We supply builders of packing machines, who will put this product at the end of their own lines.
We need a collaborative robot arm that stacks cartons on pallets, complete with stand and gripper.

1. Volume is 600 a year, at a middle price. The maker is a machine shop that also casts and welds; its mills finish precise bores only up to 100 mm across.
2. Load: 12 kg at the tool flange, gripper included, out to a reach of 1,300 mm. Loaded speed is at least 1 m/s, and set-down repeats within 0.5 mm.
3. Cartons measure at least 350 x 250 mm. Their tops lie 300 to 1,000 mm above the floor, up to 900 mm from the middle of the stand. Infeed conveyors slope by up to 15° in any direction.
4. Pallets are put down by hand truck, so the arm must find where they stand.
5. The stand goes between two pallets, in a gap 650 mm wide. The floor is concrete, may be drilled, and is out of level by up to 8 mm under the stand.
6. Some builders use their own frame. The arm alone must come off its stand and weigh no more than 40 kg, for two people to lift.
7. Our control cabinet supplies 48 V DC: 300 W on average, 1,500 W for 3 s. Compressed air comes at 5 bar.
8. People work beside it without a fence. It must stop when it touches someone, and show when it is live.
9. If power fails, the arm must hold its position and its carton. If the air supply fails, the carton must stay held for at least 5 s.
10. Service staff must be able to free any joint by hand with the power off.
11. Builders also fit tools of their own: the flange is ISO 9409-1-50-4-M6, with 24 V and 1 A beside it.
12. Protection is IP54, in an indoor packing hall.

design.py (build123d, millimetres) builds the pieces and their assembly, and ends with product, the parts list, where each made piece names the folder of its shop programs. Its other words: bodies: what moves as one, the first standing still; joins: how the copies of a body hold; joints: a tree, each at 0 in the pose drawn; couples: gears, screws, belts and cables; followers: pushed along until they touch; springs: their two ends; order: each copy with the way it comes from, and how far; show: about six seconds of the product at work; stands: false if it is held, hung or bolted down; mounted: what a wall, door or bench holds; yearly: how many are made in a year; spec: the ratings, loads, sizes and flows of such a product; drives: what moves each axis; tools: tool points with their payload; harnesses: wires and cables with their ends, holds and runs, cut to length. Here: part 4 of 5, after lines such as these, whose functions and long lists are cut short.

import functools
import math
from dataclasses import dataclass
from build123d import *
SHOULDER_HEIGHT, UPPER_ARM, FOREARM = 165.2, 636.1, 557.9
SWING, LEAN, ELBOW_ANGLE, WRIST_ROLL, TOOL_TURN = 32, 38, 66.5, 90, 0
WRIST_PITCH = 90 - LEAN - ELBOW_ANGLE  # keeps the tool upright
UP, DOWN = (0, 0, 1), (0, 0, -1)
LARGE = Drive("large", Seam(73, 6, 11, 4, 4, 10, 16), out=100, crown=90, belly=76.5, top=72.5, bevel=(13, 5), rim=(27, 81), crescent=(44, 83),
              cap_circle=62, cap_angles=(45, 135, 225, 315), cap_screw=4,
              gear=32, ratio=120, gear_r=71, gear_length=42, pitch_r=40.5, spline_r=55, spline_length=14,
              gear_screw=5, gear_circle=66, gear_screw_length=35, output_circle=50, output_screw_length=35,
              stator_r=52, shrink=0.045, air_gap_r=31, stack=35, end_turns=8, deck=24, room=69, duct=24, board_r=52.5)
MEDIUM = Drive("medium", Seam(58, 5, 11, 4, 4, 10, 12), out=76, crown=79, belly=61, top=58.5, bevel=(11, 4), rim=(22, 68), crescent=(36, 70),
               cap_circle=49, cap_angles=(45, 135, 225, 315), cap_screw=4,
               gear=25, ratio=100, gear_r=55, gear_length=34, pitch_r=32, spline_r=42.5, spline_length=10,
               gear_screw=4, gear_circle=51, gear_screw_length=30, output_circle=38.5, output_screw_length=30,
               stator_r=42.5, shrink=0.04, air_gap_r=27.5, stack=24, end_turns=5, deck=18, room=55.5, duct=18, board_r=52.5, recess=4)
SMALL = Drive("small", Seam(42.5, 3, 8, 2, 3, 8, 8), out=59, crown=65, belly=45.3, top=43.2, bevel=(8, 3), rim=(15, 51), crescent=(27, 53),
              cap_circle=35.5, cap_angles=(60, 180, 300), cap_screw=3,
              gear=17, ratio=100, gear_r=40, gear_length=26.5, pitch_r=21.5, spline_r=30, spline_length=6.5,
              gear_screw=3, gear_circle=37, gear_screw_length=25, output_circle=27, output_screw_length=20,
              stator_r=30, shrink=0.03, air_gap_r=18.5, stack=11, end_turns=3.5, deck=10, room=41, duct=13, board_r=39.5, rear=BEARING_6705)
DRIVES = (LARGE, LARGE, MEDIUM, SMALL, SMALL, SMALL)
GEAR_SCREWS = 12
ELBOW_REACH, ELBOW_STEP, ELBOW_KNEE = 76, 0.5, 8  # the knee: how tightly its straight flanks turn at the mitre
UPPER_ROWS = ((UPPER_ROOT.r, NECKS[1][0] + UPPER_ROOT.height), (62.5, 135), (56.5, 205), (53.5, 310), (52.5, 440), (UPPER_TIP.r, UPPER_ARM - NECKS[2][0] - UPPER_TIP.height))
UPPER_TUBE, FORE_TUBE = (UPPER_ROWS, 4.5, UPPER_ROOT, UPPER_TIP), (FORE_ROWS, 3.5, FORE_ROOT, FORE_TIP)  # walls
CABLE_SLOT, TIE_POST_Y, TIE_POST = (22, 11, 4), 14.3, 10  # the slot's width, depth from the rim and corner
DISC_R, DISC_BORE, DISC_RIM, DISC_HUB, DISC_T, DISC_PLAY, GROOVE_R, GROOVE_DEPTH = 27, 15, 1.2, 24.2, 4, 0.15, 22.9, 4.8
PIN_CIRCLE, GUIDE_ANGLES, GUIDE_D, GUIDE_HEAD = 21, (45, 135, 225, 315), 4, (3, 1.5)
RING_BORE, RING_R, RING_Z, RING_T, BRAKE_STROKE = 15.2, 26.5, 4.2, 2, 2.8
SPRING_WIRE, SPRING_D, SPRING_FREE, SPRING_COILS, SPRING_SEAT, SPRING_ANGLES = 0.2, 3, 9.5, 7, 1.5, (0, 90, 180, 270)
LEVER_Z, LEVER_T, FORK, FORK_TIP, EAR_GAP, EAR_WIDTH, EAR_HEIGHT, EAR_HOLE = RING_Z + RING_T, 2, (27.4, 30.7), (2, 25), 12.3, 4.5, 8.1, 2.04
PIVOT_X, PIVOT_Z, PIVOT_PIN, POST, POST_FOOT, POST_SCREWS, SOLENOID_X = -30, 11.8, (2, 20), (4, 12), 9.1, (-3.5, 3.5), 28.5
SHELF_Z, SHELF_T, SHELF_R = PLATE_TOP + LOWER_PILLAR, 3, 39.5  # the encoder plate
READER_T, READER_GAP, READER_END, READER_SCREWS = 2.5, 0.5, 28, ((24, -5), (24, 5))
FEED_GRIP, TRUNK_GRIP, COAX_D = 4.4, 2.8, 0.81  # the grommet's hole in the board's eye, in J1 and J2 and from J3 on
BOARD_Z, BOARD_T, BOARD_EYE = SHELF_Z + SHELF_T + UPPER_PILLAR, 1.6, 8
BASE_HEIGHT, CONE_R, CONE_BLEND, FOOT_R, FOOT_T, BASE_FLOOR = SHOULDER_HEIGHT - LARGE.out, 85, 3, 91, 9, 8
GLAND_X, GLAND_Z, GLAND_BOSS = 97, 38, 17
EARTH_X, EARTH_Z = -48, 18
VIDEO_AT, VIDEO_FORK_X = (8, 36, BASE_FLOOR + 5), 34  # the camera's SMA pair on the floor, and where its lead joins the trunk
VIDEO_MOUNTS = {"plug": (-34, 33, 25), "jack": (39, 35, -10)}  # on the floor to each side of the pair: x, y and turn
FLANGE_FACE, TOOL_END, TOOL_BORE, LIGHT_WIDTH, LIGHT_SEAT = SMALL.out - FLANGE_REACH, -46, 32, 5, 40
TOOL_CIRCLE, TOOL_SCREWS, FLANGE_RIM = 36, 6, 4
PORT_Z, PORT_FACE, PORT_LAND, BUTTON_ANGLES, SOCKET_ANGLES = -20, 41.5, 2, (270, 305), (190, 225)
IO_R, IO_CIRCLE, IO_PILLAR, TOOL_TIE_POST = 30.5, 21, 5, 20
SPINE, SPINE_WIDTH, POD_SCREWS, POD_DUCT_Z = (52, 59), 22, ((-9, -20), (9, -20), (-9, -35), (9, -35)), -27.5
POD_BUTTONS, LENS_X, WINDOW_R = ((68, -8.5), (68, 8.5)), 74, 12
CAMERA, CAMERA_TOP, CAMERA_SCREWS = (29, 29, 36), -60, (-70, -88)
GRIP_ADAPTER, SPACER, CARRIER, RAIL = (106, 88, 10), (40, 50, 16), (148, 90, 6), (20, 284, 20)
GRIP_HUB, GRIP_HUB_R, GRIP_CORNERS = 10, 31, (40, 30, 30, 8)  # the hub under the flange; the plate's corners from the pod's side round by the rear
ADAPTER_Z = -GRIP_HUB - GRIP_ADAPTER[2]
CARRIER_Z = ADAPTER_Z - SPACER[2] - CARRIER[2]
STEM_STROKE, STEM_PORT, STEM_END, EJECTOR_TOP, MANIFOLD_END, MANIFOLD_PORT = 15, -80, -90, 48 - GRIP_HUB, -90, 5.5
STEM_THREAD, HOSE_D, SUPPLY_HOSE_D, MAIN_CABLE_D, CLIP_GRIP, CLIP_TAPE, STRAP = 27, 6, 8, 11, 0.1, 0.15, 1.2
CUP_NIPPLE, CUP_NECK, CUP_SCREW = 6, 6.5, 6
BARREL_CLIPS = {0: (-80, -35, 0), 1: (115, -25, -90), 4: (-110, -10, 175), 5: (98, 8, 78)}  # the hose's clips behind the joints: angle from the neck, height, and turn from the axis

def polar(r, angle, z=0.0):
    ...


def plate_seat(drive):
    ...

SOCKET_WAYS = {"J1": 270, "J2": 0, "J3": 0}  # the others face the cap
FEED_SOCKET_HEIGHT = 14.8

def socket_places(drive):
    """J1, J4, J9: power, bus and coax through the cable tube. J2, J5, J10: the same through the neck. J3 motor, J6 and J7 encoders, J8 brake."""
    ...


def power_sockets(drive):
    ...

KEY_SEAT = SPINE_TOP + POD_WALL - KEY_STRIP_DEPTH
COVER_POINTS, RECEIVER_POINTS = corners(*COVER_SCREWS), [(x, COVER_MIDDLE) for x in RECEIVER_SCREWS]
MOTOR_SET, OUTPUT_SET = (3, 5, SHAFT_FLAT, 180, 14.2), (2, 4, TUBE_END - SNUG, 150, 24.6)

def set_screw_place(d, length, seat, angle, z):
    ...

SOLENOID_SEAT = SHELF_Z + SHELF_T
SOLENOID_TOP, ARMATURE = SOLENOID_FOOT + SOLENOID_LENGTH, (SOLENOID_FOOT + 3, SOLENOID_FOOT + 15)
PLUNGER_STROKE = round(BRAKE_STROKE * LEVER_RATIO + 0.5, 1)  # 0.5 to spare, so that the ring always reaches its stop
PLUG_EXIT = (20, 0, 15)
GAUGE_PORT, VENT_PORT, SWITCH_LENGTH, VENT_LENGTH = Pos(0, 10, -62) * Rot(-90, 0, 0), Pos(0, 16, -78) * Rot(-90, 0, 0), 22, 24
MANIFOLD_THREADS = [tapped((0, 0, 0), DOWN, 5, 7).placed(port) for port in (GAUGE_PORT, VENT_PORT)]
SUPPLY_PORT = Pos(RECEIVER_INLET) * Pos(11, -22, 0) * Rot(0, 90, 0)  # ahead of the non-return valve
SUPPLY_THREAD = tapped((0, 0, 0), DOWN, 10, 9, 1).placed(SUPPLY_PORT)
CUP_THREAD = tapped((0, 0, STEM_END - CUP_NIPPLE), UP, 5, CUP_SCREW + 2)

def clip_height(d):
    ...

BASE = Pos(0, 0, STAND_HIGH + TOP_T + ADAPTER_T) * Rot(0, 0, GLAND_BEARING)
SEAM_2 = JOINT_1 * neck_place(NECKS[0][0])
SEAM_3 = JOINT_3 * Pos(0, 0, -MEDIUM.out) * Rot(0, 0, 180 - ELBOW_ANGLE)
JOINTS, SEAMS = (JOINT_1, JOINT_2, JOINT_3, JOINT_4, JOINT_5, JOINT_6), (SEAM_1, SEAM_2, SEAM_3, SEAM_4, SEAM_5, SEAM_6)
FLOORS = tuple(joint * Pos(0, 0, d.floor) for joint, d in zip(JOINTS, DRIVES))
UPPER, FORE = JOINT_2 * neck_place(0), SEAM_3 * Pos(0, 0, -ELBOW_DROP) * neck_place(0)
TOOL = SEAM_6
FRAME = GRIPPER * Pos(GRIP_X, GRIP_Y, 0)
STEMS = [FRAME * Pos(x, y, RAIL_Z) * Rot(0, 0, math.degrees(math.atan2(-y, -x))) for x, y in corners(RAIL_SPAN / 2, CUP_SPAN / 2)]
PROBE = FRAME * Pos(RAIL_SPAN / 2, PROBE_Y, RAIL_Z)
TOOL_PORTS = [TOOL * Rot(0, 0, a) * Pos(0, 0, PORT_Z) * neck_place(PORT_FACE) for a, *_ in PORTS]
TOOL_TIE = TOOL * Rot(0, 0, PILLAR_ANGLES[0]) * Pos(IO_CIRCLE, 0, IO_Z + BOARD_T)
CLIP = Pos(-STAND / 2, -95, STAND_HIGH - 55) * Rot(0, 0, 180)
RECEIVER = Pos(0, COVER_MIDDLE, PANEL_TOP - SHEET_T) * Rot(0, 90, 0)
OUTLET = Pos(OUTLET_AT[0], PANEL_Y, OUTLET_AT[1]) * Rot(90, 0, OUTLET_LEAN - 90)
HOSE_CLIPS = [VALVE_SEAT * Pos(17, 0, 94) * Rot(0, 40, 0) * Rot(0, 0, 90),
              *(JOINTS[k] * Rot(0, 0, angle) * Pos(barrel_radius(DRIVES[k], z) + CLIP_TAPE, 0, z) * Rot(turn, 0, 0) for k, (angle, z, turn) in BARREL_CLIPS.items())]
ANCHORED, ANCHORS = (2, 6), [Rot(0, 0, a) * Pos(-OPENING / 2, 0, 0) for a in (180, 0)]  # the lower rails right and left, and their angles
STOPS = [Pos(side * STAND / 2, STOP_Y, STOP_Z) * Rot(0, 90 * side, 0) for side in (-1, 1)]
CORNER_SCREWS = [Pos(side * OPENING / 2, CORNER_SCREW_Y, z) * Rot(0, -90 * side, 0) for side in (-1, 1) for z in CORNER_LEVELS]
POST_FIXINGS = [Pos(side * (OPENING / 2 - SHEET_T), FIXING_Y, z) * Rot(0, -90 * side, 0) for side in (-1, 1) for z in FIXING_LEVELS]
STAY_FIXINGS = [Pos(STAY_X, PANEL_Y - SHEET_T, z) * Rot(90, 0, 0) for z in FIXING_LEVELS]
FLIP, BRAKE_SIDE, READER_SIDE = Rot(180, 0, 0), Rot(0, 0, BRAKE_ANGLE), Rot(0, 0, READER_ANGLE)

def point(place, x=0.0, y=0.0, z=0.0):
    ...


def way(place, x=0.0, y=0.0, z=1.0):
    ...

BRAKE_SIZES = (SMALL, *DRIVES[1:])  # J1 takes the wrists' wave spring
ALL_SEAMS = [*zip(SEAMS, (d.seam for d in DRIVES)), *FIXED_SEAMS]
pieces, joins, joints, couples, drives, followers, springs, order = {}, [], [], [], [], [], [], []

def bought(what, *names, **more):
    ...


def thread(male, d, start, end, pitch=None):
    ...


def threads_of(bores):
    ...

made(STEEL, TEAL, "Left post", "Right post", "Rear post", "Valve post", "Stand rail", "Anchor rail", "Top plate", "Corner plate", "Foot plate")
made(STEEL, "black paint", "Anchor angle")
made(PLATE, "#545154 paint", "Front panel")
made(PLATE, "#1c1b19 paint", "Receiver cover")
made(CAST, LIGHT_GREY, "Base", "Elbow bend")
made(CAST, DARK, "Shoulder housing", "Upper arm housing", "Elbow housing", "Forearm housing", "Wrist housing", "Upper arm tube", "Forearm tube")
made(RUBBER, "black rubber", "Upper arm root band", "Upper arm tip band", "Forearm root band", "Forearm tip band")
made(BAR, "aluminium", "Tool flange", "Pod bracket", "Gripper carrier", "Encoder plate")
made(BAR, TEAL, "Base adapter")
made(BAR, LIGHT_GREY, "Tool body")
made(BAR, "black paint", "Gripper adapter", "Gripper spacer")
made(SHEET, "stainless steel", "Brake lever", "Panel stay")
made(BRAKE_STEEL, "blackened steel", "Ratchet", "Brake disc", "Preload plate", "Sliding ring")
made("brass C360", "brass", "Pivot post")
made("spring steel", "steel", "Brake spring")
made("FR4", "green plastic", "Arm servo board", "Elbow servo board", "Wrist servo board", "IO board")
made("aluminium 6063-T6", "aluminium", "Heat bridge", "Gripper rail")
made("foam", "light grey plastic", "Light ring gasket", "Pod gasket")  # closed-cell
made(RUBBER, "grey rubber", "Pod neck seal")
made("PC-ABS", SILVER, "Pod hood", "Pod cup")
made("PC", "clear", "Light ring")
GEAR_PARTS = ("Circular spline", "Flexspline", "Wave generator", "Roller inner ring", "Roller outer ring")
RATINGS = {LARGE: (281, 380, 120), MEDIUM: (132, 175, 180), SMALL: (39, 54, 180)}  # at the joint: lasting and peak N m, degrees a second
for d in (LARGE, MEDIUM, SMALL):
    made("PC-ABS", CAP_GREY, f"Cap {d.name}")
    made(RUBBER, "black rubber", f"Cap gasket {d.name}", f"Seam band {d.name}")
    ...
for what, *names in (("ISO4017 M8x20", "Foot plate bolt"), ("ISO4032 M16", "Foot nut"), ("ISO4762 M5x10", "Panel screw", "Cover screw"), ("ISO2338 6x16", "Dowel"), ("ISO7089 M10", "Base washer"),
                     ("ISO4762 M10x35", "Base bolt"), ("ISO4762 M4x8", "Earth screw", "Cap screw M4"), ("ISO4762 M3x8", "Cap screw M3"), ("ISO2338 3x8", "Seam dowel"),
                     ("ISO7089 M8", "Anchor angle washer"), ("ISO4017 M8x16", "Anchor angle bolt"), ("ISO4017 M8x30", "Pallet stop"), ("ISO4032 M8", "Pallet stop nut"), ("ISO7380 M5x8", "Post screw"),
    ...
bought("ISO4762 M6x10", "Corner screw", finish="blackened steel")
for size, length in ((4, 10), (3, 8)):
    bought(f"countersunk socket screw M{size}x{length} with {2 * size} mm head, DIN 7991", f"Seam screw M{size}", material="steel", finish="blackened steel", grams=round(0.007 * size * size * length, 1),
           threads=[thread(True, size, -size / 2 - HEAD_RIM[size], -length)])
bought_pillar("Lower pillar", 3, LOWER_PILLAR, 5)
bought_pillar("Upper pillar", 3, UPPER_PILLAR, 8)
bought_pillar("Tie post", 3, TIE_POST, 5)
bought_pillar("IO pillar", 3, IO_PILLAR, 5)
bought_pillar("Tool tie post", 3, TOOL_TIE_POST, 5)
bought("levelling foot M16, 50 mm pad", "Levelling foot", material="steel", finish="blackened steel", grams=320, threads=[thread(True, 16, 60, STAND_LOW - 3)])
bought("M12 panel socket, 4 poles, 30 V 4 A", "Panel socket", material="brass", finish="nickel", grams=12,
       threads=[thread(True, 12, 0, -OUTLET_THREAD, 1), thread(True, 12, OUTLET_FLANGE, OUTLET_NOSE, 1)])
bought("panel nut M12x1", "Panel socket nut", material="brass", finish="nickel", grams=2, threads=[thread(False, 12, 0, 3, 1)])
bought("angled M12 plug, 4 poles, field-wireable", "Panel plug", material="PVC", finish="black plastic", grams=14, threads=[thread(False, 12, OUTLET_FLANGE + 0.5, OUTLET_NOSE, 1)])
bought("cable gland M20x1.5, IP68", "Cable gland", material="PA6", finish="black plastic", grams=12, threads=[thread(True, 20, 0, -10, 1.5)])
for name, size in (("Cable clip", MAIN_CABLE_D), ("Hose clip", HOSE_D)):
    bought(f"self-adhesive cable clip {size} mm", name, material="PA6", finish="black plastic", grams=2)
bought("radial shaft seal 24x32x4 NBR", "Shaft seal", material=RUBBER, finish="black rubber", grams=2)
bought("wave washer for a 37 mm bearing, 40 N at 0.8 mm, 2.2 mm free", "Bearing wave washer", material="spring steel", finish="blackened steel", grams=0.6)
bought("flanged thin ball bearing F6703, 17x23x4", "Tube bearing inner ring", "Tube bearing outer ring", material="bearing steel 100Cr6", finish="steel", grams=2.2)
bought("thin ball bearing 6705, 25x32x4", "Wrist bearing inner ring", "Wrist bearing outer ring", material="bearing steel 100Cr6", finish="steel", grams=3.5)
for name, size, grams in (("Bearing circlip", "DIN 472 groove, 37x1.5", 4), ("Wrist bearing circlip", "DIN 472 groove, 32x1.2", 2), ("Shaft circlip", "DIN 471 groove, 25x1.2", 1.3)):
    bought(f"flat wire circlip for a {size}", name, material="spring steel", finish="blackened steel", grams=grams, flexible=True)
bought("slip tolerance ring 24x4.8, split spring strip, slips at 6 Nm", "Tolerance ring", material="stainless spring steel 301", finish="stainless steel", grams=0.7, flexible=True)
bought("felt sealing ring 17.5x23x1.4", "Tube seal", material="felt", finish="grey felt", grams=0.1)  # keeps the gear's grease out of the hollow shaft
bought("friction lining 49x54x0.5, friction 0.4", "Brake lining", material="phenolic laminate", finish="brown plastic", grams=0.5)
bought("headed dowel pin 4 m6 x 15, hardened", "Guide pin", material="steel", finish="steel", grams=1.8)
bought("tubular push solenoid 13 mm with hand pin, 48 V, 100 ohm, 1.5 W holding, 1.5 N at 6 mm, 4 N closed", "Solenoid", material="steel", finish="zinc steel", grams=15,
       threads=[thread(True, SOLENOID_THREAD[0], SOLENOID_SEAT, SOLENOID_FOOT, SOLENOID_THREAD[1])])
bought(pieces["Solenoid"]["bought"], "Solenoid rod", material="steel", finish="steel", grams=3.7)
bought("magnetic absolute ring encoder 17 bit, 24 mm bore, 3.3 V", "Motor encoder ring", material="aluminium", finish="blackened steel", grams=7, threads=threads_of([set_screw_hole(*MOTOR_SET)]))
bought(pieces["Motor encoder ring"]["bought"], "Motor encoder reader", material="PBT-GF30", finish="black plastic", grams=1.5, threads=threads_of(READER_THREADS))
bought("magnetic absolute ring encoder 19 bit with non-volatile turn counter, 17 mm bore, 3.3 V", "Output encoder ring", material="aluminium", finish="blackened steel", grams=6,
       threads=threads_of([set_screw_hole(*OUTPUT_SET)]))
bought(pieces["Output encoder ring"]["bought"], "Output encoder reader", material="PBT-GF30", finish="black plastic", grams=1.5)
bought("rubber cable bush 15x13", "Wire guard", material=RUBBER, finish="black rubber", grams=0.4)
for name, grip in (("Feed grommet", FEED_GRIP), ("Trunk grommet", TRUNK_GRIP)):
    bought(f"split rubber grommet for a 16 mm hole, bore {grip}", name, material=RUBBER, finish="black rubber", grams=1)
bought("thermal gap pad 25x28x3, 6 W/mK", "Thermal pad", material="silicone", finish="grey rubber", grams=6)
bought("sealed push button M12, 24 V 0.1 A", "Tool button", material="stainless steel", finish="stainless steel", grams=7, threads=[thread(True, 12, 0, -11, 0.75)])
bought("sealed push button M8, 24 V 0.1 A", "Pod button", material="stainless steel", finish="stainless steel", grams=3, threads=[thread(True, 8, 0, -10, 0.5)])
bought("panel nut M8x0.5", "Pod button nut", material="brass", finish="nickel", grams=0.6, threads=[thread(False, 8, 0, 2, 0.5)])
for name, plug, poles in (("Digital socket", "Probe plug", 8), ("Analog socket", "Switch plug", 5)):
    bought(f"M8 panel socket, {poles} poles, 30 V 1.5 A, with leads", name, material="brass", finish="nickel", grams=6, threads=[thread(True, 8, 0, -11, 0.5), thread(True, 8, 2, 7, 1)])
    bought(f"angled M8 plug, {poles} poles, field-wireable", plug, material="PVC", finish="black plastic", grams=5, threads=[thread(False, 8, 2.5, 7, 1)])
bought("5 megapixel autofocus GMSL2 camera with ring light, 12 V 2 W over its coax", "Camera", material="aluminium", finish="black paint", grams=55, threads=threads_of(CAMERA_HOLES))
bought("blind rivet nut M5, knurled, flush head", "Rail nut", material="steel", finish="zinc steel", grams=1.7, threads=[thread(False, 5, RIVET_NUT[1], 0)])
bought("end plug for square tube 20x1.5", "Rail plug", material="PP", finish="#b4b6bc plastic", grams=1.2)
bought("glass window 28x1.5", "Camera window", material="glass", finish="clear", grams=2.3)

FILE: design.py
bought("non-rotating spring level compensator M10x1, 15 mm stroke, side port", "Stem barrel", material="steel", finish="nickel", grams=40, threads=[thread(True, 10, 0, STEM_THREAD, 1)])
bought(pieces["Stem barrel"]["bought"], "Stem plunger", material="steel", finish="nickel", grams=35, threads=threads_of([CUP_THREAD]))
# The four cups hold 400 N at -85 kPa. On board that leaks 6 l/min the ejector keeps -72 kPa: 346 N, or 173 N a row. With the 10.8 kg carton J1's ramps and its brake
# give 0.27 g, which asks 88 N of one row, tipping included, and 29 N of the 120 N that hold against sliding.
bought("bellows suction cup 42 mm, silicone", "Suction cup", material="silicone", finish="#dcdde6 plastic", grams=8)
bought("hollow cup screw M5 with 16 mm head", "Cup screw", material="brass", finish="nickel", grams=4, threads=[thread(True, 5, 0, -CUP_SCREW)])
bought("capacitive carton sensor on a sprung M10x1 stem, 15 mm stroke, 24 V", "Sensor barrel", material="steel", finish="nickel", grams=40, threads=[thread(True, 10, 0, STEM_THREAD, 1)])
bought(pieces["Sensor barrel"]["bought"], "Carton sensor", material="steel", finish="nickel", grams=35)
bought("two-stage in-line vacuum ejector with filter, non-return flap, side outlet and swivel inlet, M12x1, 5 bar, -85 kPa, draws 40 l/min, uses 28 l/min", "Ejector",
       material="aluminium", finish="black plastic", grams=25, threads=[thread(True, 12, -GRIP_HUB, ADAPTER_Z, 1), thread(True, 10, CARRIER_Z, CARRIER_Z - 10, 1)])
for name, length in (("Upper arm tie", 400), ("Forearm tie", 300)):
    bought(f"double-loop cable tie 6x{length}", name, material="PA6", finish="white plastic", grams=length / 120)
bought("four-way push-in manifold 4 mm, M10x1, with two M5 ports", "Manifold", material="aluminium", finish="black paint", grams=36,
       threads=[thread(False, 10, CARRIER_Z - 2, CARRIER_Z - 10, 1), *threads_of(MANIFOLD_THREADS)])
bought("miniature vacuum switch M5, 24 V, PNP", "Vacuum switch", material="brass", finish="nickel", grams=9, threads=[thread(True, 5, 0, -5)])
bought("miniature 2/2 solenoid valve M5, normally shut, 24 V 1 W", "Vent valve", material="brass", finish="nickel", grams=16, threads=[thread(True, 5, 0, -5)])
bought("3/2 solenoid valve, normally open, 24 V 2 W, 8 bar, with 8 and 6 mm push-in ports and silencer", "Air valve", material="aluminium", finish="aluminium", grams=150)
bought("air receiver 2 l, 16 bar, with non-return inlet and 8 mm push-in ports", "Air receiver", material="stainless steel", finish="stainless steel", grams=1500, threads=threads_of([SUPPLY_THREAD]))
bought("pressure switch M10x1, 24 V 0.5 A, opens under 4.5 bar", "Pressure switch", material="brass", finish="nickel", grams=45, threads=[thread(True, 10, 0, -7, 1)])


def named(name, count, first=1):
    return [f"{name}-{first + i}" for i in range(count)]


def share(name, k, count=1):
    """Joint k's copies of a piece that all joints have."""
    return named(name, count, k * count + 1)


def sized(name, k, count=1):
    """Joint k's copies of a piece that comes in three sizes."""
    return share(f"{name} {DRIVES[k].name}", k - DRIVES.index(DRIVES[k]), count)


def put(names, place=Location(), x=0.0, y=0.0, z=1.0, travel=150):
    return {"put": [names] if isinstance(names, str) else names, "from": way(place, x, y, z), "travel": travel}


def group(name, first, *steps):
    return {"group": name, "steps": [{"put": [first] if isinstance(first, str) else first}, *steps]}

def seam_screw_names(k):
    seam = ALL_SEAMS[k][1]
    return named(f"Seam screw M{seam.screw}", seam.screws, 1 + sum(s.screws for _, s in ALL_SEAMS[:k] if s.screw == seam.screw))


BANDS = [*(sized("Seam band", k)[0] for k in range(6)), "Upper arm root band-1", "Upper arm tip band-1", "Forearm root band-1", "Forearm tip band-1"]


def close_seam(k):
    """The radial screws go in one by one. The band is stretched onto the link before the seam is joined, and then slid over them"""
    place, seam = ALL_SEAMS[k]
    return [*(put(name, place, *polar(1, a), 20) for name, a in zip(seam_screw_names(k), seam.angles)), {"put": [BANDS[k]], "in_place": "threaded"}]


AXES = ("J1 base", "J2 shoulder", "J3 elbow", "J4 wrist 1", "J5 wrist 2", "J6 flange")
TRAVEL = (270, 180, 166, 180, 180, 270)  # of the bare arm; the controller's zones keep it and the gripper off the pedestal and off itself
POSE = (SWING, -LEAN, -ELBOW_ANGLE, WRIST_PITCH, WRIST_ROLL - 180, TOOL_TURN)  # about each joint's Z, from the zero pose: arm and wrist upright, the flange facing outward
LINKS = ("pedestal", "shoulder", "upper arm", "forearm", "wrist 1", "wrist 2", "tool")
HOUSINGS = ("Shoulder housing-1", "Upper arm housing-1", "Elbow housing-1", "Forearm housing-1", "Wrist housing-1", "Wrist housing-2")
COLLARS = ("Base-1", HOUSINGS[0], "Elbow bend-1", HOUSINGS[4], HOUSINGS[5], "Tool body-1")
HOUSING_LINK, OUTPUT_LINK = (1, 2, 2, 3, 4, 5), (0, 1, 3, 4, 5, 6)
BOARDS = [*named("Arm servo board", 2), "Elbow servo board-1", *named("Wrist servo board", 3)]
GROMMETS = named("Feed grommet", 2) + named("Trunk grommet", 4)
CAP_SCREWS = [*(share("Cap screw M4", k, 4) for k in range(3)), *(share("Cap screw M3", k, 3) for k in range(3))]
LEVER_SWING = round(math.degrees(math.atan2(BRAKE_STROKE, FORK_TIP[0] - PIVOT_X)), 2)
bodies, modules = {link: [] for link in LINKS}, []

for k, (d, joint, floor, housing, grommet) in enumerate(zip(DRIVES, JOINTS, FLOORS, HOUSINGS, GROMMETS)):
    j, link = f"J{k + 1}", LINKS[HOUSING_LINK[k]]
    spline, flexspline, generator, inner_race, outer_race = gear = [sized(part, k)[0] for part in GEAR_PARTS]
    stator, rotor, shaft, plate, flange, tube, ring = (sized(part, k)[0] for part in ("Stator", "Rotor", "Motor shaft", "Bearing plate", "Output flange", "Cable tube", "Seam ring"))
    seal, felt, washer, dowel, disc, lining, preload, slider, ratchet, lever, post, pin, solenoid, rod = (f"{part}-{k + 1}" for part in (
        "Shaft seal", "Tube seal", "Bearing wave washer", "Seam dowel", "Brake disc", "Brake lining", "Preload plate", "Sliding ring", "Ratchet", "Brake lever", "Pivot post", "Pivot pin",
        "Solenoid", "Solenoid rod"))
    shelf, fast_ring, slow_ring, fast_screw, slow_screw, fast_reader, slow_reader, tube_inner, tube_outer = (f"{part}-{k + 1}" for part in (
        "Encoder plate", "Motor encoder ring", "Output encoder ring", "Motor ring screw", "Output ring screw", "Motor encoder reader", "Output encoder reader",
        "Tube bearing inner ring", "Tube bearing outer ring"))
    wave = f"Wave spring {BRAKE_SIZES[k].name}-{BRAKE_SIZES[:k + 1].count(BRAKE_SIZES[k])}"
    inner, outer = ([f"Bearing {side} ring-{k + 4}", f"Wrist bearing {side} ring-{k - 2}"] if d is SMALL else share(f"Bearing {side} ring", k, 2) for side in ("inner", "outer"))
    bore_clip = f"Wrist bearing circlip-{k - 2}" if d is SMALL else f"Bearing circlip-{k + 1}"
    shaft_clip, key, coupling, bridge, pad = (f"{part}-{k + 1}" for part in ("Shaft circlip", "Stator key", "Tolerance ring", "Heat bridge", "Thermal pad"))
    cooling = [] if d is SMALL else [[bridge], share("Heat bridge screw", k, 2), [pad]]
    guards, post_screws = (share(part, k, 2) for part in ("Wire guard", "Pivot post screw"))
    fixing, output = sized("Gear screw", k, GEAR_SCREWS), sized("Output screw", k, d.seam.screws)
    lugs, lower, upper = (share(part, k, 3) for part in ("Preload screw", "Lower pillar", "Upper pillar"))
    coils, guides = share("Brake spring", k, len(SPRING_ANGLES)), share("Guide pin", k, len(GUIDE_ANGLES))
    pillars, reader_screws = sized("Cap pillar", k, len(d.cap_angles)), share("Reader screw", k, 2)
    holds_plate, holds_board = (share("Bearing plate screw", k - 3, 3), pillars) if d is SMALL else (pillars, share("Board screw", k, 3))

    bodies[link] += [housing, flexspline, outer_race, stator, plate, seal, washer, wave, preload, post, pin, solenoid, shelf, tube_outer, fast_reader, slow_reader, BOARDS[k], grommet, *outer, *fixing,
                     *share("Tie post", k), *lugs, *post_screws, *lower, *upper, *reader_screws, *holds_plate, *holds_board, *sized("Cap", k), *sized("Cap gasket", k), *CAP_SCREWS[k],
                     bore_clip, key, *sum(cooling, [])]
    bodies[LINKS[OUTPUT_LINK[k]]] += [spline, inner_race, flange, dowel, tube, felt, ring, tube_inner, slow_ring, slow_screw, BANDS[k], *guards, *output, *seam_screw_names(k)]
    bodies |= {f"{j} rotor": [shaft, rotor, generator, shaft_clip, coupling, ratchet, fast_ring, fast_screw, *inner], f"{j} disc": [disc, lining, *coils, *guides], f"{j} catch": [slider], f"{j} lever": [lever], f"{j} rod": [rod]}
    # The housing is warmed to take the stator. The rear bearing locates the shaft; the front one slides in its seat, on a wave washer.
    joins += [[stator, housing, "press"], [seal, housing, "press"], [outer[1], plate, "press"], [inner[0], shaft, "press"], [inner[1], shaft, "press"],
              [rotor, shaft, "glue"], [generator, shaft, "press"], [tube, flange, "glue"], [dowel, flange, "press"], [tube_outer, shelf, "press"], [lining, disc, "glue"],
              [pin, post, "press"], [guards[0], tube, "press"], [guards[1], tube, "press"], [grommet, BOARDS[k], "snap"], [ring, COLLARS[k], "glue"],
              [ratchet, coupling, "press"], [coupling, shaft, "snap"], *([guide, disc, "press"] for guide in guides), *([[pad, bridge, "glue"]] if cooling else [])]

    brake = floor * BRAKE_SIDE
    # The brakes are drawn released. The solenoid has no latch: it holds its rod, against 1.5 N from the springs, only while current flows
    joints += [{"name": AXES[k], "type": "hinge", "on": LINKS[k], "moves": LINKS[k + 1], "at": point(joint, z=(d.race_front + d.web_front) / 2), "axis": way(joint),
                "range": [-TRAVEL[k] - POSE[k], TRAVEL[k] - POSE[k]]},
               {"name": f"{j} motor", "type": "hinge", "on": link, "moves": f"{j} rotor", "at": point(joint), "axis": way(joint)},
               {"name": f"{j} brake", "type": "slide", "on": link, "moves": f"{j} rod", "at": point(brake, SOLENOID_X, 0, SOLENOID_SEAT), "axis": way(joint), "range": [0, PLUNGER_STROKE], "holds_by": [solenoid, rod]},
               {"name": f"{j} brake lever", "type": "hinge", "on": link, "moves": f"{j} lever", "at": point(brake, PIVOT_X, 0, PIVOT_Z), "axis": way(brake, 0, -1, 0), "range": [0, LEVER_SWING]},
               {"name": f"{j} brake slip", "type": "hinge", "on": link, "moves": f"{j} disc", "at": point(floor, z=DISC_RIM / 2), "axis": way(joint), "holds_by": [wave, disc]},
               {"name": f"{j} brake catch", "type": "slide", "on": f"{j} disc", "moves": f"{j} catch", "at": point(floor, z=RING_Z), "axis": way(joint), "range": [0, BRAKE_STROKE]}]
    followers += [{"joint": f"{j} brake lever", "between": [lever, rod], "toward": 1}, {"joint": f"{j} brake catch", "between": [slider, lever], "toward": 1}]
    springs += [{"copy": coil, "from": [f"{j} disc", point(floor, *polar(PIN_CIRCLE, a, SPRING_SEAT))], "to": [f"{j} catch", point(floor, *polar(PIN_CIRCLE, a, RING_Z))]}
                for coil, a in zip(coils, SPRING_ANGLES)]
    # The flexspline is held and the rigid ring is the output, so the motor makes one turn more than the gear's ratio. J1 and J2 carry their motors round.
    couples.append({"follows": f"{j} motor", "drive": AXES[k], "ratio": (d.ratio + 1) * (-1 if d is LARGE else 1), "between": [generator, flexspline if d is LARGE else spline], "unit": True})
    drives.append({"joint": AXES[k], "by": [stator, rotor], "rated": RATINGS[d][0], "peak": RATINGS[d][1], "speed": RATINGS[d][2], "brake": True})

    rear, front = functools.partial(put, place=joint), functools.partial(put, place=joint, z=-1, travel=180)
    # Both bearings are pressed onto the shaft by their inner rings, and the seal goes in last, from the gear's side.
    # The ratchet is pressed on with an anvil under the shaft's front end, before the output flange covers it.
    modules.append([
        group(f"{j} bearing plate", plate, front([inner[1], outer[1]]), front(bore_clip)),
        group(f"{j} shaft", shaft, front(rotor), front([inner[0], outer[0]]), rear(f"@{j} bearing plate"), rear(shaft_clip), rear(coupling)),
        group(f"{j} flange", flange, put(dowel, SEAMS[k], 1, 0, 0, 20), rear(tube), rear(felt), front(guards[0])),
        group(f"{j} brake disc", disc, *map(rear, (lining, preload, coils, slider, guides))),
        group(f"{j} pivot", post, front(lever), put(pin, brake, 0, 1, 0, 20)),
        group(f"{j} encoder plate", shelf, front([tube_inner, tube_outer]), front(fast_reader), rear(slow_reader), rear(reader_screws), rear([solenoid, rod]), front(f"@{j} pivot"), rear(post_screws)),
        group(j, housing, rear(key), rear(stator), rear(washer), rear(f"@{j} shaft", travel=180), rear(holds_plate), *map(front, (seal, gear, fixing)),
              *map(rear, (wave, f"@{j} brake disc", lugs, ratchet)), *map(front, (f"@{j} flange", output)),
              *map(rear, (share("Tie post", k), fast_ring)), put(fast_screw, floor * set_screw_place(*MOTOR_SET), travel=10),
              *map(rear, (lower, f"@{j} encoder plate", upper, slow_ring)), put(slow_screw, floor * set_screw_place(*OUTPUT_SET), travel=15),
              *map(rear, (guards[1], *cooling, BOARDS[k], holds_board, grommet)))])

bodies["upper arm"] += ["Upper arm tube-1", "Upper arm tie-1", *named("Seam dowel", 2, 7), *BANDS[6:8], *seam_screw_names(6), *seam_screw_names(7)]
bodies["forearm"] += ["Elbow bend-1", "Forearm tube-1", "Forearm tie-1", *named("Seam dowel", 2, 9), *BANDS[8:], *seam_screw_names(8), *seam_screw_names(9)]
for name, ends in (("Upper arm tube", (6, 7)), ("Forearm tube", (8, 9))):
    joins += [[f"Seam dowel-{k + 1}", f"{name}-1", "press"] for k in ends]
    modules.append([group(name.lower(), f"{name}-1", *(put(f"Seam dowel-{k + 1}", ALL_SEAMS[k][0], 1, 0, 0, 20) for k in ends))])
bodies["tool"] += [copy for name, count in (
    ("Tool body", 1), ("Light ring", 1), ("Tool flange", 1), ("Tool flange screw", TOOL_SCREWS), ("IO pillar", 3), ("IO board", 1), ("Tool tie post", 1), ("Tool button", 2), ("Digital socket", 1), ("Analog socket", 1),
    ("Probe plug", 1), ("Switch plug", 1), ("Pod bracket", 1), ("Pod bracket screw", 4), ("Camera", 1), ("Camera screw", 2), ("Pod hood", 1), ("Pod cup", 1), ("Camera window", 1), ("Pod screw", 2),
    ("Pod button", 2), ("Pod button nut", 2), ("Gripper adapter", 1), ("Adapter screw", 4), ("Gripper spacer", 1), ("Gripper carrier", 1), ("Carrier screw", 4), ("Gripper rail", 2),
    ("Rail plug", 4), ("Rail nut", 4), ("Rail screw", 4), ("Stem barrel", 4), ("Sensor barrel", 1), ("Stem nut", 5), ("Ejector", 1), ("Manifold", 1), ("Vacuum switch", 1), ("Vent valve", 1)) for copy in named(name, count)]
IO_SCREWS = named("Board screw", 2, 10)
bodies["tool"] += [*IO_SCREWS, "Dowel-3", *named("Light ring gasket", 2), "Pod neck seal-1", "Pod gasket-1"]
for n, stem in enumerate(STEMS, 1):
    bodies[f"cup {n}"] = [f"Stem plunger-{n}", f"Suction cup-{n}", f"Cup screw-{n}"]
    # The carton pushes the stem in, and the compensator's own spring, which isn't drawn, pushes it out
    joints.append({"name": f"cup {n} stem", "type": "slide", "on": "tool", "moves": f"cup {n}", "at": point(stem, z=-30), "axis": way(stem), "range": [0, STEM_STROKE], "holds_by": "load"})
bodies["sensor"] = ["Carton sensor-1"]
joints.append({"name": "sensor stem", "type": "slide", "on": "tool", "moves": "sensor", "at": point(PROBE, z=-30), "axis": way(PROBE), "range": [0, STEM_STROKE], "holds_by": "load"})

POSTS = ("Left post-1", "Right post-1", "Rear post-1", "Valve post-1")
SIDES = (["Stand rail-1", "Stand rail-2"], ["Anchor rail-1", "Stand rail-3"], ["Stand rail-4", "Stand rail-5"], ["Anchor rail-2", "Stand rail-6"])  # front, right, rear, left: lower and upper
joins += [[rail, POSTS[(n + end) % 4], "weld"] for n, side in enumerate(SIDES) for rail in side for end in (0, 1)]  # MIG, ground flush
joins += [[plate, post, "weld"] for n, post in enumerate(POSTS, 1) for plate in ("Top plate-1", f"Corner plate-{n}")]
joins += [["Top plate-1", upper, "weld"] for _, upper in SIDES]  # stitched
joins += [["Dowel-1", "Base adapter-1", "press"], ["Dowel-2", "Base adapter-1", "press"], ["Dowel-3", "Gripper adapter-1", "press"], ["Camera window-1", "Pod cup-1", "glue"],
          ["Pod gasket-1", "Pod cup-1", "glue"], ["Cable clip-1", "Stand rail-6", "glue"], ["Hose clip-1", "Valve post-1", "glue"]]
for n, k in enumerate(BARREL_CLIPS, 2):
    bodies[LINKS[HOUSING_LINK[k]]].append(f"Hose clip-{n}")
    joins.append([f"Hose clip-{n}", HOUSINGS[k], "glue"])
RAIL_ENDS = {1: (1, 4), 2: (2, 3)}  # each rail's nut and plug, in front and behind
joins += [[f"Rail {part}-{end}", f"Gripper rail-{n}", how] for n, ends in RAIL_ENDS.items() for end in ends for part, how in (("nut", "crimp"), ("plug", "press"))]
joins += [[f"{link} tie-1", f"{link} tube-1", "tie"] for link in ("Upper arm", "Forearm")]

below = functools.partial(put, z=-1)
order += [
    {"put": [POSTS[0]]}, put(SIDES[0], x=1, z=0), put(POSTS[1], x=1, z=0), put(SIDES[1] + SIDES[3], y=1, z=0),
    put(list(POSTS[2:]), y=1, z=0), put(SIDES[2], y=1, z=0), put("Top plate-1"), below(named("Corner plate", 4)), below(named("Foot plate", 4)), below(named("Foot plate bolt", 16)),
    *(step for n in range(1, 5) for step in (group(f"foot {n}", f"Levelling foot-{n}", put(f"Foot nut-{n}")), below(f"@foot {n}"))),
    *(put(f"Anchor angle-{n}", place, 1, 0, 0, 60) for n, place in enumerate(ANCHORS, 1)),
    *({"put": [f"Anchor angle {part}-{n}"], "path": [[40 * inward, 0, 0], [0, 0, 150], [-250 * inward, 0, 0]]} for n, inward in enumerate((-1, -1, 1, 1), 1) for part in ("washer", "bolt")),
    *(step for n, place in enumerate(STOPS, 1) for step in (group(f"stop {n}", f"Pallet stop-{n}", below(f"Pallet stop nut-{n}", place)), put(f"@stop {n}", place))),
    group("receiver", "Air receiver-1", put("Pressure switch-1", RECEIVER * SUPPLY_PORT, travel=30)),
    group("cover", "Receiver cover-1", below("@receiver", travel=260), put(named("Receiver screw", 2)), below(named("Receiver nut", 2), travel=260)),
    put("@cover", x=1, z=0, travel=480), *({"put": [f"Cover screw-{n}"], "path": [[0, 0, 30], [x, 0, 0]]} for n, (x, _) in enumerate(COVER_POINTS, 1)),
    group("panel", "Front panel-1", put("Panel socket-1", OUTLET, travel=30), below("Panel socket nut-1", OUTLET, travel=30)), {"put": ["@panel"], "path": [[2, -8, 0], [0, 0, 30], [0, -200, 0]]},
    put(named("Panel stay", 2), y=-1, z=0), *(put(f"Panel screw-{n}", place, travel=20) for n, place in enumerate(POST_FIXINGS + STAY_FIXINGS, 1)),
    *({"put": [f"Panel nut-{n}"], "path": [[0, 30, 0], [0, 0, 20], [0, 420, 0]]} for n in (1, 2)), put("Panel plug-1", OUTLET),
    *(put(f"Corner screw-{n}", place, travel=30) for n, place in enumerate(CORNER_SCREWS, 1)), put("Post screw-1", y=-1, z=0),
    put("Air valve-1", y=1, z=0), put(named("Valve screw", 2), y=1, z=0),
    put("Cable clip-1", CLIP, 1, 0, 0, 30),
    put("Base adapter-1"), put(named("Dowel", 2)), put("Base-1"), put(named("Base washer", 4)), put(named("Base bolt", 4)), put("Cable gland-1", BASE, 1, 0, 0), put("Earth screw-1"),
    *modules[0], put(sized("Seam ring", 0)), put("@J1"), *close_seam(0),
    *modules[1], put(sized("Seam ring", 1), SEAM_2), put("@J2", SEAM_2), *close_seam(1),
    *modules[6], put("@upper arm tube", UPPER), *close_seam(6),
    *modules[2], put("@J3", UPPER), *close_seam(7),
    group("elbow bend", "Elbow bend-1", put(sized("Seam ring", 2), SEAM_3)), put("@elbow bend", SEAM_3, z=-1), *close_seam(2),
    *modules[7], put("@forearm tube", FORE), *close_seam(8),
    *modules[3], put("@J4", FORE), *close_seam(9)]
for k in (4, 5):
    modules[k][-1]["steps"].append(put(sized("Seam ring", k - 1), SEAMS[k - 1]))
    order += [*modules[k], put(f"@J{k + 1}", SEAMS[k - 1], z=-1), *close_seam(k - 1)]
order += [
    group("pod bracket", "Pod bracket-1", put("Pod neck seal-1", TOOL, -1, 0, 0)),
    group("tool body", "Tool body-1", put(sized("Seam ring", 5)),
          *(put(name, port, travel=40) for name, port in zip(("Tool button-1", "Tool button-2", "Digital socket-1", "Analog socket-1"), TOOL_PORTS)),
          put("@pod bracket", TOOL, 1, 0, 0), put(named("Pod bracket screw", 4), TOOL, 1, 0, 0), put("Camera-1", TOOL, 1, 0, 0), put(named("Camera screw", 2), TOOL, -1, 0, 0)),
    below("@tool body"), *close_seam(5),
    group("tool flange", "Tool flange-1", *map(put, ("Light ring gasket-1", "Light ring-1", "Light ring gasket-2")), put(named("IO pillar", 3)), put("IO board-1"), put([*IO_SCREWS, "Tool tie post-1"])),
    below("@tool flange"), below(named("Tool flange screw", TOOL_SCREWS)),
    group("hood", "Pod hood-1", put(named("Pod button", 2)), below(named("Pod button nut", 2))), put("@hood", travel=200), put("Pod screw-1"),
    group("pod cup", "Pod cup-1", put("Camera window-1"), put("Pod gasket-1")), below("@pod cup"), below("Pod screw-2"),
    *(put(names, JOINTS[k], travel=80) for k in range(6) for names in (sized("Cap gasket", k), sized("Cap", k), CAP_SCREWS[k])),
    group("gripper adapter", "Gripper adapter-1", put("Dowel-3"), put("Ejector-1")), below("@gripper adapter"), below(named("Adapter screw", 4)),
    *(group(f"rail {n}", f"Gripper rail-{n}", put([f"Rail nut-{a}", f"Rail nut-{b}"]), put(f"Rail plug-{a}", y=-1, z=0), put(f"Rail plug-{b}", y=1, z=0)) for n, (a, b) in RAIL_ENDS.items()),
    group("gripper frame", "Gripper carrier-1", below("@rail 1"), below("@rail 2"), put(named("Rail screw", 4)), *(below([f"Stem barrel-{n}", f"Stem plunger-{n}"]) for n in range(1, 5)),
          below(["Sensor barrel-1", "Carton sensor-1"]), put(named("Stem nut", 5)), below(named("Suction cup", 4)), below(named("Cup screw", 4))),
    below("Gripper spacer-1"), below("@gripper frame"), below(named("Carrier screw", 4)), below("Manifold-1"), put("Vacuum switch-1", FRAME * GAUGE_PORT, travel=60),
    put("Vent valve-1", FRAME * VENT_PORT, travel=60), put("Probe plug-1", TOOL_PORTS[2], travel=30), put("Switch plug-1", TOOL_PORTS[3], travel=30),
    *(put(f"Hose clip-{n}", place, 1, 0, 0, 30) for n, place in enumerate(HOSE_CLIPS, 1)), {"put": ["Upper arm tie-1", "Forearm tie-1"], "in_place": "tied"}]

# ---------------------------------------------------------------- wiring; inside the arm
# Rails, from the control cabinet by the main cable, and passed on from board to board:
#   +48V feeds the bridges and, as +24V, 1.5 A, the tool. The cabinet's electronic fuse trips over 20 A, and lets 31 A (1500 W) pass for 3 s, the longest move.
#     With their losses J2 takes 17.6 A at its rated torque and speed, J3 12.5 A, and 12 kg lifted at 1.3 m/s 9 A; the planner keeps the sum under 31 A.
#     The elbow's board has a slow 7 A fuse, and each wrist board one of 5 A, before the thinner wire behind it. On the IO board a fast 2 A fuse guards +24V.
#   AUX, 48 V fused at 1 A, stays on in a stop. Each board makes +3V3, 0.4 A of it (processor, bus, encoders, ring lamps).
#   SAFE, 48 V fused at 1 A, comes from the safety relay. It alone feeds the brake coils and, as +12V, 0.1 A, the gate drivers; no motor can feed back into it.
#   VIDEO, 12.5 V limited to 0.3 A, goes onto the camera's coax through a bias tee at the cabinet's GMSL2 deserializer (3 Gb/s), and returns on the screen.
#     It stays on in a stop. With 3 m of main cable in all, the camera gets 11.5 V at 0.17 A.
# The stop button is on the cabinet's hand controller. The drives ramp down; 0.5 s later the relay opens SAFE, which takes away all torque and lets all brakes fall
#   whatever the processors do, and the contactors open +48V. The cabinet's brake chopper (54 V) lies on the arm's side of them.
# Each motor: three-phase bridge of its own board, J3, motor leads. Each brake: switch Q7, J8, brake leads; without current the springs set it. They are pulled in one after the other.
# Motor encoder J6, output encoder J7, by their leads. Camera: VIDEO, by the main cable's coax core, an SMA pair in the base and a micro coax in each trunk; each board passes it on between two sockets.
# Carton sensor: input DI0 by the digital socket. Vacuum switch DI3 and vent valve DO3 by the analog socket. Tool and pod buttons: IO board J5 and J6. There is no fan.
# Air valve: an output of the cabinet, by the valve cable. Without current it is open, so a stop keeps the carton. The carton is let go by shutting the air and opening the vent valve.
# If the mains air fails, the pressure switch tells the cabinet at once, and the receiver behind its non-return valve runs the ejector for 8 s (5 to 3 bar): the carton is set down in 3 s.
POWER, FUSED_POWER, BUS, CONTROL = ("GND", "+48V"), ("GND", "+48V_OUT"), ("TX+", "TX-", "RX+", "RX-"), ("AUX", "SAFE")
FAST_ENCODER, SLOW_ENCODER, BRAKE_COIL = ("+3V3", "GND", "ENC_CLK", "ENC_DATA"), ("+3V3", "GND", "ABS_CLK", "ABS_DATA"), ("SAFE", "BRAKE")
TOOL_KEYS, POD_KEYS = ("FREE", "GND", "GRIP", "GND"), ("POINT", "GND", "VISION", "GND")
DIGITAL_NETS, ANALOG_NETS = ("+24V", "DI0", "DI1", "DI2", "DO0", "DO1", "DO2", "GND"), ("+24V", "DI3", "DO3", "AI", "GND")
TOOL_SUPPLY = (("+24V", 1.5), ("GND", 1.5))  # net, amps; either socket may take it all
COLOURS, CROSSED = ("red", "black", "white", "green", "yellow", "blue", "grey", "brown"), (1, 4, 5, 2, 3, 6)
SUPPLY_WIRES = (("AWG14", 20), ("AWG14", 20), ("AWG14", 17), ("AWG18", 4.5), ("AWG20", 3.3), ("AWG20", 2.2), ("AWG22", 1))  # from the base out: size, amps; the arm draws 300 W at work
# Only the stretch on a joint's axis takes its twist: 1700 degrees a metre in J4 and J5, 2090 in J6. The wrists' pairs bear 2250, and the coax 2220.
BUS_PAIRS = (("AWG30", 1),) * 4 + (("AWG32", 0.8),) * 3  # from the base out: size, across
FEED_CORE, EARTH_WIRE = "6 mm2", "AWG14 PTFE green-yellow"
VIDEO_CORE, VIDEO_CORE_D, CAMERA_AMPS = "RG316 coax", 2.5, 0.2
MOTOR_WIRES = {LARGE: ("AWG16", 15), MEDIUM: ("AWG16", 11), SMALL: ("AWG22", 4.3)}
BOARD_TOP, ARM_PLANE = BOARD_Z + BOARD_T, Rot(0, 0, SWING)
FREE_LENGTHS = {  # the cutting list
    **{f"J{n} {leads} leads": [length] for n, d in enumerate(DRIVES, 1)
       for leads, length in (("motor", {LARGE: 80, MEDIUM: 65, SMALL: 60}[d]), ("motor encoder", 45 if d is SMALL else 50), ("output encoder", 45), ("brake", 24))},
    "Main cable": [540, 440, 63, 95, 135, 29, 19, 68, 18, 246, 19, 32, 38],
    "Trunk 1": [32, 43, 34, 18, 212, 19, 32, 38], "Trunk 2": [32, 43, 34, 18, 410, 180, 25, 100, 26, 18],
    "Trunk 3": [20, 65, 38, 730, 19, 36, 25, 16], **{f"Trunk {n}": [17, 32, 32, 145, 19, 36, 25, 16] for n in (4, 5)}, "Trunk 6": [17, 32, 32, 204, 23, 35, 20],
    "Switch cable": [33, 32, 95], "Camera cable": [92],
    "Digital socket leads": [62], "Analog socket leads": [60], "Tool button leads": [18, 20, 30], "Pod button leads": [22, 24, 62], "Sensor cable": [124, 90],
    "Valve cable": [465], "Pressure switch leads": [335], "Pressure switch cable": [285, 390], "Supply hose": [975], "Receiver hose": [455],
    "Air hose": [68, 845, 445, 446, 572, 502, 290, 520], **{f"Cup hose {n}": [145] for n in range(1, 5)}}
harnesses = []


def bus_nets(port):
    """AUX and SAFE lie at opposite ends of the plug. Port A_ faces the cabinet, B_ the tool."""
    return [CONTROL[0], *(port + net for net in BUS), CONTROL[1]]


def bus_sockets(drive):
    return {"B_": "J4", "A_": "J5"} if drive is SMALL else {"A_": "J4", "B_": "J5"}


def socket(board, ref):
    return {"board": board, "ref": ref}


def coax_socket(board, ref, place, leaves):
    """The plug swivels on its socket, to the angle at which its cable leaves."""
    return {**socket(board, ref), "exit": way(place, *polar(1, leaves))}


def wire_end(on, by, place, at, out):
    return {"on": on, "by": by, "at": point(place, *at), "out": way(place, *out)}


def hold(place, at, along=UP, **how):
    return {**how, "at": point(place, *at), "along": way(place, *along)}


def led(place, *spots):
    return [point(place, *spot) for spot in spots]


def harness(name, after, ends, holds, runs, **more):
    """Each run is (from, to, points, cover); its free length comes from the cutting list."""
    lengths = FREE_LENGTHS.get(name, [0] * len(runs))
    runs = [{"via": [start, length, *points, end], **({"cover": cover} if cover else {})} for (start, end, points, cover), length in zip(runs, lengths)]
    harnesses.append({"name": name, "after": after, "ends": ends, "holds": holds, "runs": runs, **more})


def unit_leads(name, start, end, nets, points, size="AWG30", amps=0.1, after=None, supply=()):
    harness(name, after or end["board"], {"unit": start, "plug": end}, {}, [("unit", "plug", points, None)],
            wires=[[net, f"unit.{n}", f"plug.{n}", f"{size} PTFE {colour}", dict(supply).get(net, amps)] for n, (net, colour) in enumerate(zip(nets, COLOURS), 1)])


def power_socket(k, ref):
    """A Mega-Fit socket's two contacts lie one over the other, and its pads one behind the other, so its plug is given by the mouth."""
    if power_sockets(DRIVES[k])[ref] != "Mega-Fit":
        return socket(BOARDS[k], ref)
    mouth = FLOORS[k] * Pos(*socket_places(DRIVES[k])[ref], BOARD_TOP + FEED_SOCKET_HEIGHT / 2) * Rot(0, 0, SOCKET_WAYS[ref])
    return {**wire_end(BOARDS[k], "Mega-Fit 2", mouth, (0, 0, 0), (1, 0, 0)), "row": way(mouth, 0, 1, 0), "ref": ref, "keyed": "by length"}


def board_ends(k, end, power, coax, leaves):
    """A trunk begins ("in") on the board that is nearer the base."""
    return {f"{end} power": power_socket(k, power), f"{end} bus": {**socket(BOARDS[k], bus_sockets(DRIVES[k])["B_" if end == "in" else "A_"]), "keyed": "by length"},
            f"{end} coax": coax_socket(BOARDS[k], coax, FLOORS[k], leaves)}


def over_socket(k, end, back):
    x, y = socket_places(DRIVES[k])[end["ref"]]
    return (x + back[0], y + back[1], BOARD_TOP + 11)


def tube_side(k, end):
    """Where a trunk comes up through joint k's cable tube and is gripped in the board's eye: ends, holds, runs, and the hold that the trunk goes on from."""
    floor, grip, ends = FLOORS[k], f"{end} grip", board_ends(k, end, "J1", "J9", 180)
    bus = [(4, 3, BOARD_TOP + 12), over_socket(k, ends[f"{end} bus"], (-6, -3))] if ends[f"{end} bus"]["ref"] == "J5" else [over_socket(k, ends[f"{end} bus"], (6, 0))]
    coax = (7, 11, BOARD_TOP + 7) if DRIVES[k] is SMALL else (10, 3, BOARD_TOP + 8)
    return (ends, {grip: hold(floor, (0, 0, BOARD_Z + BOARD_T / 2), by=GROMMETS[k])},
            [(grip, f"{end} power", [], None), (grip, f"{end} bus", led(floor, *bus), None), (grip, f"{end} coax", led(floor, coax), None)], grip)

def neck_side(k, end):
    """The same where it comes through the neck and is tied to the bearing plate."""
    d, floor, fork, tie, post, ends = DRIVES[k], FLOORS[k], f"{end} fork", f"{end} tie", f"Tie post-{k + 1}", board_ends(k, end, "J2", "J10", -40 * (DRIVES[k] is SMALL))
    bus = [over_socket(k, ends[f"{end} bus"], (3, -4))] if ends[f"{end} bus"]["ref"] == "J5" else [(30, 0, BOARD_TOP + 14), (0, -12, BOARD_TOP + 14), over_socket(k, ends[f"{end} bus"], (5, -3))]
    return (ends, {fork: hold(floor, (d.slot_x + 1.5, 7.5, SHELF_Z + 2)), tie: hold(JOINTS[k], (d.slot_x + 0.5, TIE_POST_Y - 5.6, plate_seat(d) + TIE_POST / 2), tie=post, after=post)},
            [(fork, f"{end} power", [], None), (fork, f"{end} bus", led(floor, (d.notch_x + 5, 10, BOARD_TOP + 3), *bus), None), (fork, f"{end} coax", [], None), (tie, fork, [], None)], tie)


def tool_side(end):
    tie, board = f"{end} tie", "IO board-1"
    ends = {f"{end} power": socket(board, "J1"), f"{end} bus": socket(board, "J2"), f"{end} coax": coax_socket(board, "J8", TOOL, 145)}
    return (ends, {tie: hold(TOOL_TIE, (-4.6, 0, TOOL_TIE_POST - 4), (0, 1, 0), tie="Tool tie post-1", after="Tool tie post-1")}, [(tie, name, [], None) for name in ends], tie)


def trunk_wires(n):
    """Loose, fine-stranded wires, which bear the joints' twist: power, AUX, the bus's two pairs, SAFE."""
    size, amps = SUPPLY_WIRES[n]
    power = FUSED_POWER if n and DRIVES[n - 1] is not LARGE else POWER
    first, second = bus_nets("B_" if n else "A_"), bus_nets("A_")
    return [*([">".join(dict.fromkeys(nets)), f"in power.{pin}", f"out power.{pin}", f"{size} PTFE flex {colour}", amps] for pin, colour, *nets in zip((1, 2), ("black", "red"), power, POWER)),
            *([">".join(dict.fromkeys((net, second[far - 1]))), f"in bus.{pin}", f"out bus.{far}", f"{'AWG28' if net in CONTROL else BUS_PAIRS[n][0]} PTFE flex {COLOURS[pin + 1]}",
               0.3 if net in CONTROL else 0.05] for pin, (net, far) in enumerate(zip(first, CROSSED), 1))]


def paired(n, wires, bus, coax, **more):
    """The single wires, and as cables from these two ends the twisted pairs and the camera's coax."""
    size, across = BUS_PAIRS[n]
    pairs = [{"kind": f"{size} PTFE twisted pair, 100 ohm, torsion robot cable", "d": across, "from": bus, "to": "out bus",
              "cores": [[net, a[-1], b[-1], kind.split()[-1], amps] for net, a, b, kind, amps in pair]} for pair in (wires[3:5], wires[5:7])]
    return {"wires": wires[:3] + wires[7:], "cables": [*pairs, {"kind": "micro coax, torsion robot cable", "d": COAX_D, "from": coax, "to": "out coax", "amps": CAMERA_AMPS, **more}]}


def trunk(n, plugged, first, second, points, laid=None, mount=None, beyond=()):
    ends = {name: {**end, "after": plugged} for name, end in (first[0] | second[0]).items()}
    if n == 1:  # its housing is wider than the cable tube
        ends["out power"]["fitted_in_place"] = True
    holds, runs = {}, [(first[3], second[3], points, None)]
    if mount:
        holds, runs = {"mount": mount}, [(first[3], "mount", points, "braid"), ("mount", second[3], beyond, "braid")]
    harness(f"Trunk {n}", laid or plugged, ends, first[1] | holds | second[1], [*first[2], *runs, *second[2]], **paired(n, trunk_wires(n), "in bus", "in coax"))


def tube_mouth(k):
    return led(SEAMS[k], (0, 0, DRIVES[k].seam.seat))


def neck_mouth(k):
    return led(JOINTS[k], (DRIVES[k].slot_x + 10, 2, DRIVES[k].deck - 9))


for k, (d, joint, floor, board) in enumerate(zip(DRIVES, JOINTS, FLOORS, BOARDS)):
    reader, j = floor * READER_SIDE, f"J{k + 1}"
    unit_leads(f"{j} motor leads", wire_end(sized("Stator", k)[0], "lead", joint, (d.stator_r - 2, -2, d.stack_back + d.end_turns / 2), (1, 0, 0)), socket(board, "J3"), "UVW",
               led(floor, (d.slot_x + 1, -5, 0), (d.slot_x + 2, -7, SHELF_Z + 5)), *MOTOR_WIRES[d])
    for name, ref, nets, y, z in (("Motor", "J6", FAST_ENCODER, 3, SHELF_Z - READER_T / 2), ("Output", "J7", SLOW_ENCODER, -3, SOLENOID_SEAT + READER_T / 2)):
        unit_leads(f"{j} {name.lower()} encoder leads", wire_end(f"{name} encoder reader-{k + 1}", "lead", reader, (READER_END, y, z), (1, 0, 0)), socket(board, ref), nets,
                   led(reader, (READER_END + 6, y, BOARD_Z), (READER_END + 2, y, BOARD_TOP + 10)))
    unit_leads(f"{j} brake leads", wire_end(f"Solenoid-{k + 1}", "lead", floor * BRAKE_SIDE, (SOLENOID_X, 4.3, SOLENOID_TOP), UP), socket(board, "J8"), BRAKE_COIL, [], "AWG28")


ends, holds, runs, grip = tube_side(0, "out")
cores = [*POWER, *bus_nets("A_"), "PE", "VIDEO"]
core_sizes = [*([size.replace(SUPPLY_WIRES[0][0], FEED_CORE), amps] for *_, size, amps in trunk_wires(0)), [EARTH_WIRE, 0], [VIDEO_CORE, CAMERA_AMPS]]
core_pins = {net: str(n) for n, net in enumerate(cores, 1)}
# At the jacket's end butt crimps join the two feed cores to the finer wires that take J1's twist. The pairs stay twisted up to their plug, and the screens' drains share the earth's ring.
# The coax core, with a screen of its own, runs on past the jacket to an SMA plug, crimped on after the cable has passed the gland.
# J1's micro coax is a ready-made lead from an SMA jack. A shrink sleeve keeps the shell of this pair off the earthed base.
inside = paired(0, [*([net, f"jacket.{n}", wire[1].replace("in", "out"), *wire[3:]] for n, (net, wire) in enumerate(zip(cores, trunk_wires(0)), 1)),
                    ["PE", f"jacket.{core_pins['PE']}", "earth.1", EARTH_WIRE]], "jacket", "video jack", cores=[["VIDEO", "1", "1", "micro coax", CAMERA_AMPS]])
harness("Main cable", "Earth screw-1",
        {"cabinet": {"by": "open", "at": [*point(CLIP, clip_height(MAIN_CABLE_D))[:2], 10], "out": list(UP)}, "jacket": {"by": "strip", **hold(BASE, (52, 0, GLAND_Z), (-1, 0, 0))},
         "earth": wire_end("Earth screw-1", "ring M4", BASE, (EARTH_X, 0, EARTH_Z), (1, 0, 0)),
         **{f"video {end}": {"by": "SMA", "mates": f"Main cable.video {mate}", "at": point(BASE, *VIDEO_AT), "out": way(BASE, side, 0, 0), "fitted_in_place": end == "plug"}
            for end, mate, side in (("plug", "jack", -1), ("jack", "plug", 1))},
         **{name: {**end, "after": "@J1", "fitted_in_place": True} for name, end in ends.items()}},
        {"gland": hold(BASE, (GLAND_X + 18, 0, GLAND_Z), (-1, 0, 0), by="Cable gland-1"), "clip": hold(CLIP, (clip_height(MAIN_CABLE_D), 0, 0), by="Cable clip-1"),
         **{f"{end} mount": hold(BASE, (x, y, BASE_FLOOR + VIDEO_CORE_D), polar(1, turn), by="tape", on="Base-1") for end, (x, y, turn) in VIDEO_MOUNTS.items()},
         "fork": hold(BASE, (VIDEO_FORK_X, 0, GLAND_Z), (-1, 0, 0)),
         **{name: {**place, "after": "@J1"} for name, place in holds.items()}},
        [("cabinet", "clip", [], None), ("clip", "gland", [[-270, -65, 620], [-255, 30, 652], [-170, 115, 654]], None), ("gland", "jacket", [], None), ("jacket", "earth", [], None),
         ("jacket", "plug mount", led(BASE, (20, 6, 32), (-26, 3, 26), (-46, 16, 16)), None), ("plug mount", "video plug", [], None),
         ("video jack", "jack mount", [], None), ("jack mount", "fork", led(BASE, (52, 22, 16), (51, 8, 29), (42, 2, 36)), None),
         ("jacket", "fork", [], None), ("fork", grip, [point(BASE, 12, 0, GLAND_Z + 6), *tube_mouth(0)], None), *runs],
        cables=[{"kind": "screened hybrid robot cable with a 50 ohm coaxial core, its bus as two twisted pairs of 100 ohm, each screened", "d": MAIN_CABLE_D, "from": "cabinet", "to": "jacket",
                 "cores": [[net, str(n), str(n), *size] for n, (net, size) in enumerate(zip(cores, core_sizes), 1)]},
                {"kind": VIDEO_CORE, "d": VIDEO_CORE_D, "from": "jacket", "to": "video plug", "cores": [["VIDEO", core_pins["VIDEO"], "1", VIDEO_CORE, CAMERA_AMPS]]}, *inside["cables"]],
        wires=inside["wires"])
trunk(1, "@J2", neck_side(0, "in"), tube_side(1, "out"), neck_mouth(0) + tube_mouth(1), "Tie post-1")
trunk(2, "@J3", neck_side(1, "in"), neck_side(2, "out"), neck_mouth(1) + led(UPPER, (-25, 0, 120)), "Tie post-2",
      hold(UPPER, (UPPER_TUBE[1] + 3 - UPPER_ROWS[4][0], 0, UPPER_ROWS[4][1]), by="tape", on="Upper arm tube-1", after="@upper arm tube"), neck_mouth(2))
ELBOW_WAY = tube_mouth(2) + led(SEAM_3, (14, 0, -38)) + led(FORE, (0, 0, ELBOW_REACH))
FOREARM_WAY = led(FORE, (0, 0, FOREARM - 90)) + neck_mouth(3)
trunk(3, "@J4", tube_side(2, "in"), neck_side(3, "out"), ELBOW_WAY + FOREARM_WAY, "Tie post-4")
for k in (4, 5):
    trunk(k, f"@J{k + 1}", tube_side(k - 1, "in"), neck_side(k, "out"), tube_mouth(k - 1), f"Tie post-{k + 1}")
trunk(6, "@tool body", tube_side(5, "in"), tool_side("out"), tube_mouth(5))
harness("Camera cable", "@tool body",
        {"plug": coax_socket("IO board-1", "J7", TOOL, 320), "camera": {**wire_end("Camera-1", "U.FL", TOOL, (LENS_X + 8, 4, CAMERA_TOP), UP), "exit": way(TOOL, -1, 0, 0)}}, {},
        [("plug", "camera", led(TOOL, (TOOL_BORE, 2, POD_DUCT_Z - 1), (SPINE[1] + 2, 2, POD_DUCT_Z - 1)), None)],
        cables=[{"kind": "micro coax", "d": COAX_D, "from": "plug", "to": "camera", "amps": CAMERA_AMPS}])
for name, ref, nets, port in (("Digital", "J3", DIGITAL_NETS, TOOL_PORTS[2]), ("Analog", "J4", ANALOG_NETS, TOOL_PORTS[3])):
    unit_leads(f"{name} socket leads", wire_end(f"{name} socket-1", "lead", port, (0, 0, -11), DOWN), {**socket("IO board-1", ref), "fitted_in_place": True}, nets, [], "AWG26", 0.5, "@tool body", TOOL_SUPPLY)
for name, ref, nets, places, depth, fork, points, after in (
        ("Tool", "J5", TOOL_KEYS, TOOL_PORTS[:2], 11, hold(TOOL, (4, -16, PORT_Z - 2), (-0.3, 0.7, -0.6)), [], "@tool body"),
        ("Pod", "J6", POD_KEYS, [TOOL * Pos(x, y, KEY_SEAT) for x, y in POD_BUTTONS], 10, hold(TOOL, (SPINE[1], -2, POD_DUCT_Z + 1), (-1, 0, 0)),
         led(TOOL, (TOOL_BORE, -2, POD_DUCT_Z), (22, -5, -24)), "@tool body")):
    harness(f"{name} button leads", after, {**{f"key {n}": wire_end(f"{name} button-{n}", "solder", place, (0, 0, -depth), DOWN) for n, place in enumerate(places, 1)},
                                            "plug": {**socket("IO board-1", ref), "keyed": "by length"}},
            {"fork": fork}, [("key 1", "fork", [], None), ("key 2", "fork", [], None), ("fork", "plug", points, None)],
            wires=[[net, f"key {n // 2 + 1}.{n % 2 + 1}", f"plug.{n + 1}", f"AWG30 PTFE {COLOURS[n]}", 0.01] for n, net in enumerate(nets)])


def tool_plug(jack, plug, port, nets):
    return {**wire_end(jack, f"M8 {len(nets)}", port, PLUG_EXIT, (1, 0, 0)), "drawn": plug, "fitted_in_place": True}


harness("Sensor cable", "Probe plug-1", {"sensor": wire_end("Sensor barrel-1", "lead", PROBE, (0, 0, STEM_THREAD), UP), "plug": tool_plug("Digital socket-1", "Probe plug-1", TOOL_PORTS[2], DIGITAL_NETS)},
        {"mount": hold(FRAME, (34, 38, CARRIER_Z + CARRIER[2] + 2), (-0.5, 1, 0), by="tape", on="Gripper carrier-1")},
        [("sensor", "mount", led(FRAME, (56, -34, -14)), None), ("mount", "plug", led(FRAME, (5, 66, -22)), None)],
        cables=[{"kind": "3x0.14 sensor cable", "d": 3.5, "from": "sensor", "to": "plug",
                 "cores": [["+24V", "1", "1", "brown", 0.05], ["DI0", "2", "2", "black", 0.01], ["GND", "3", "8", "blue", 0.05]]}])
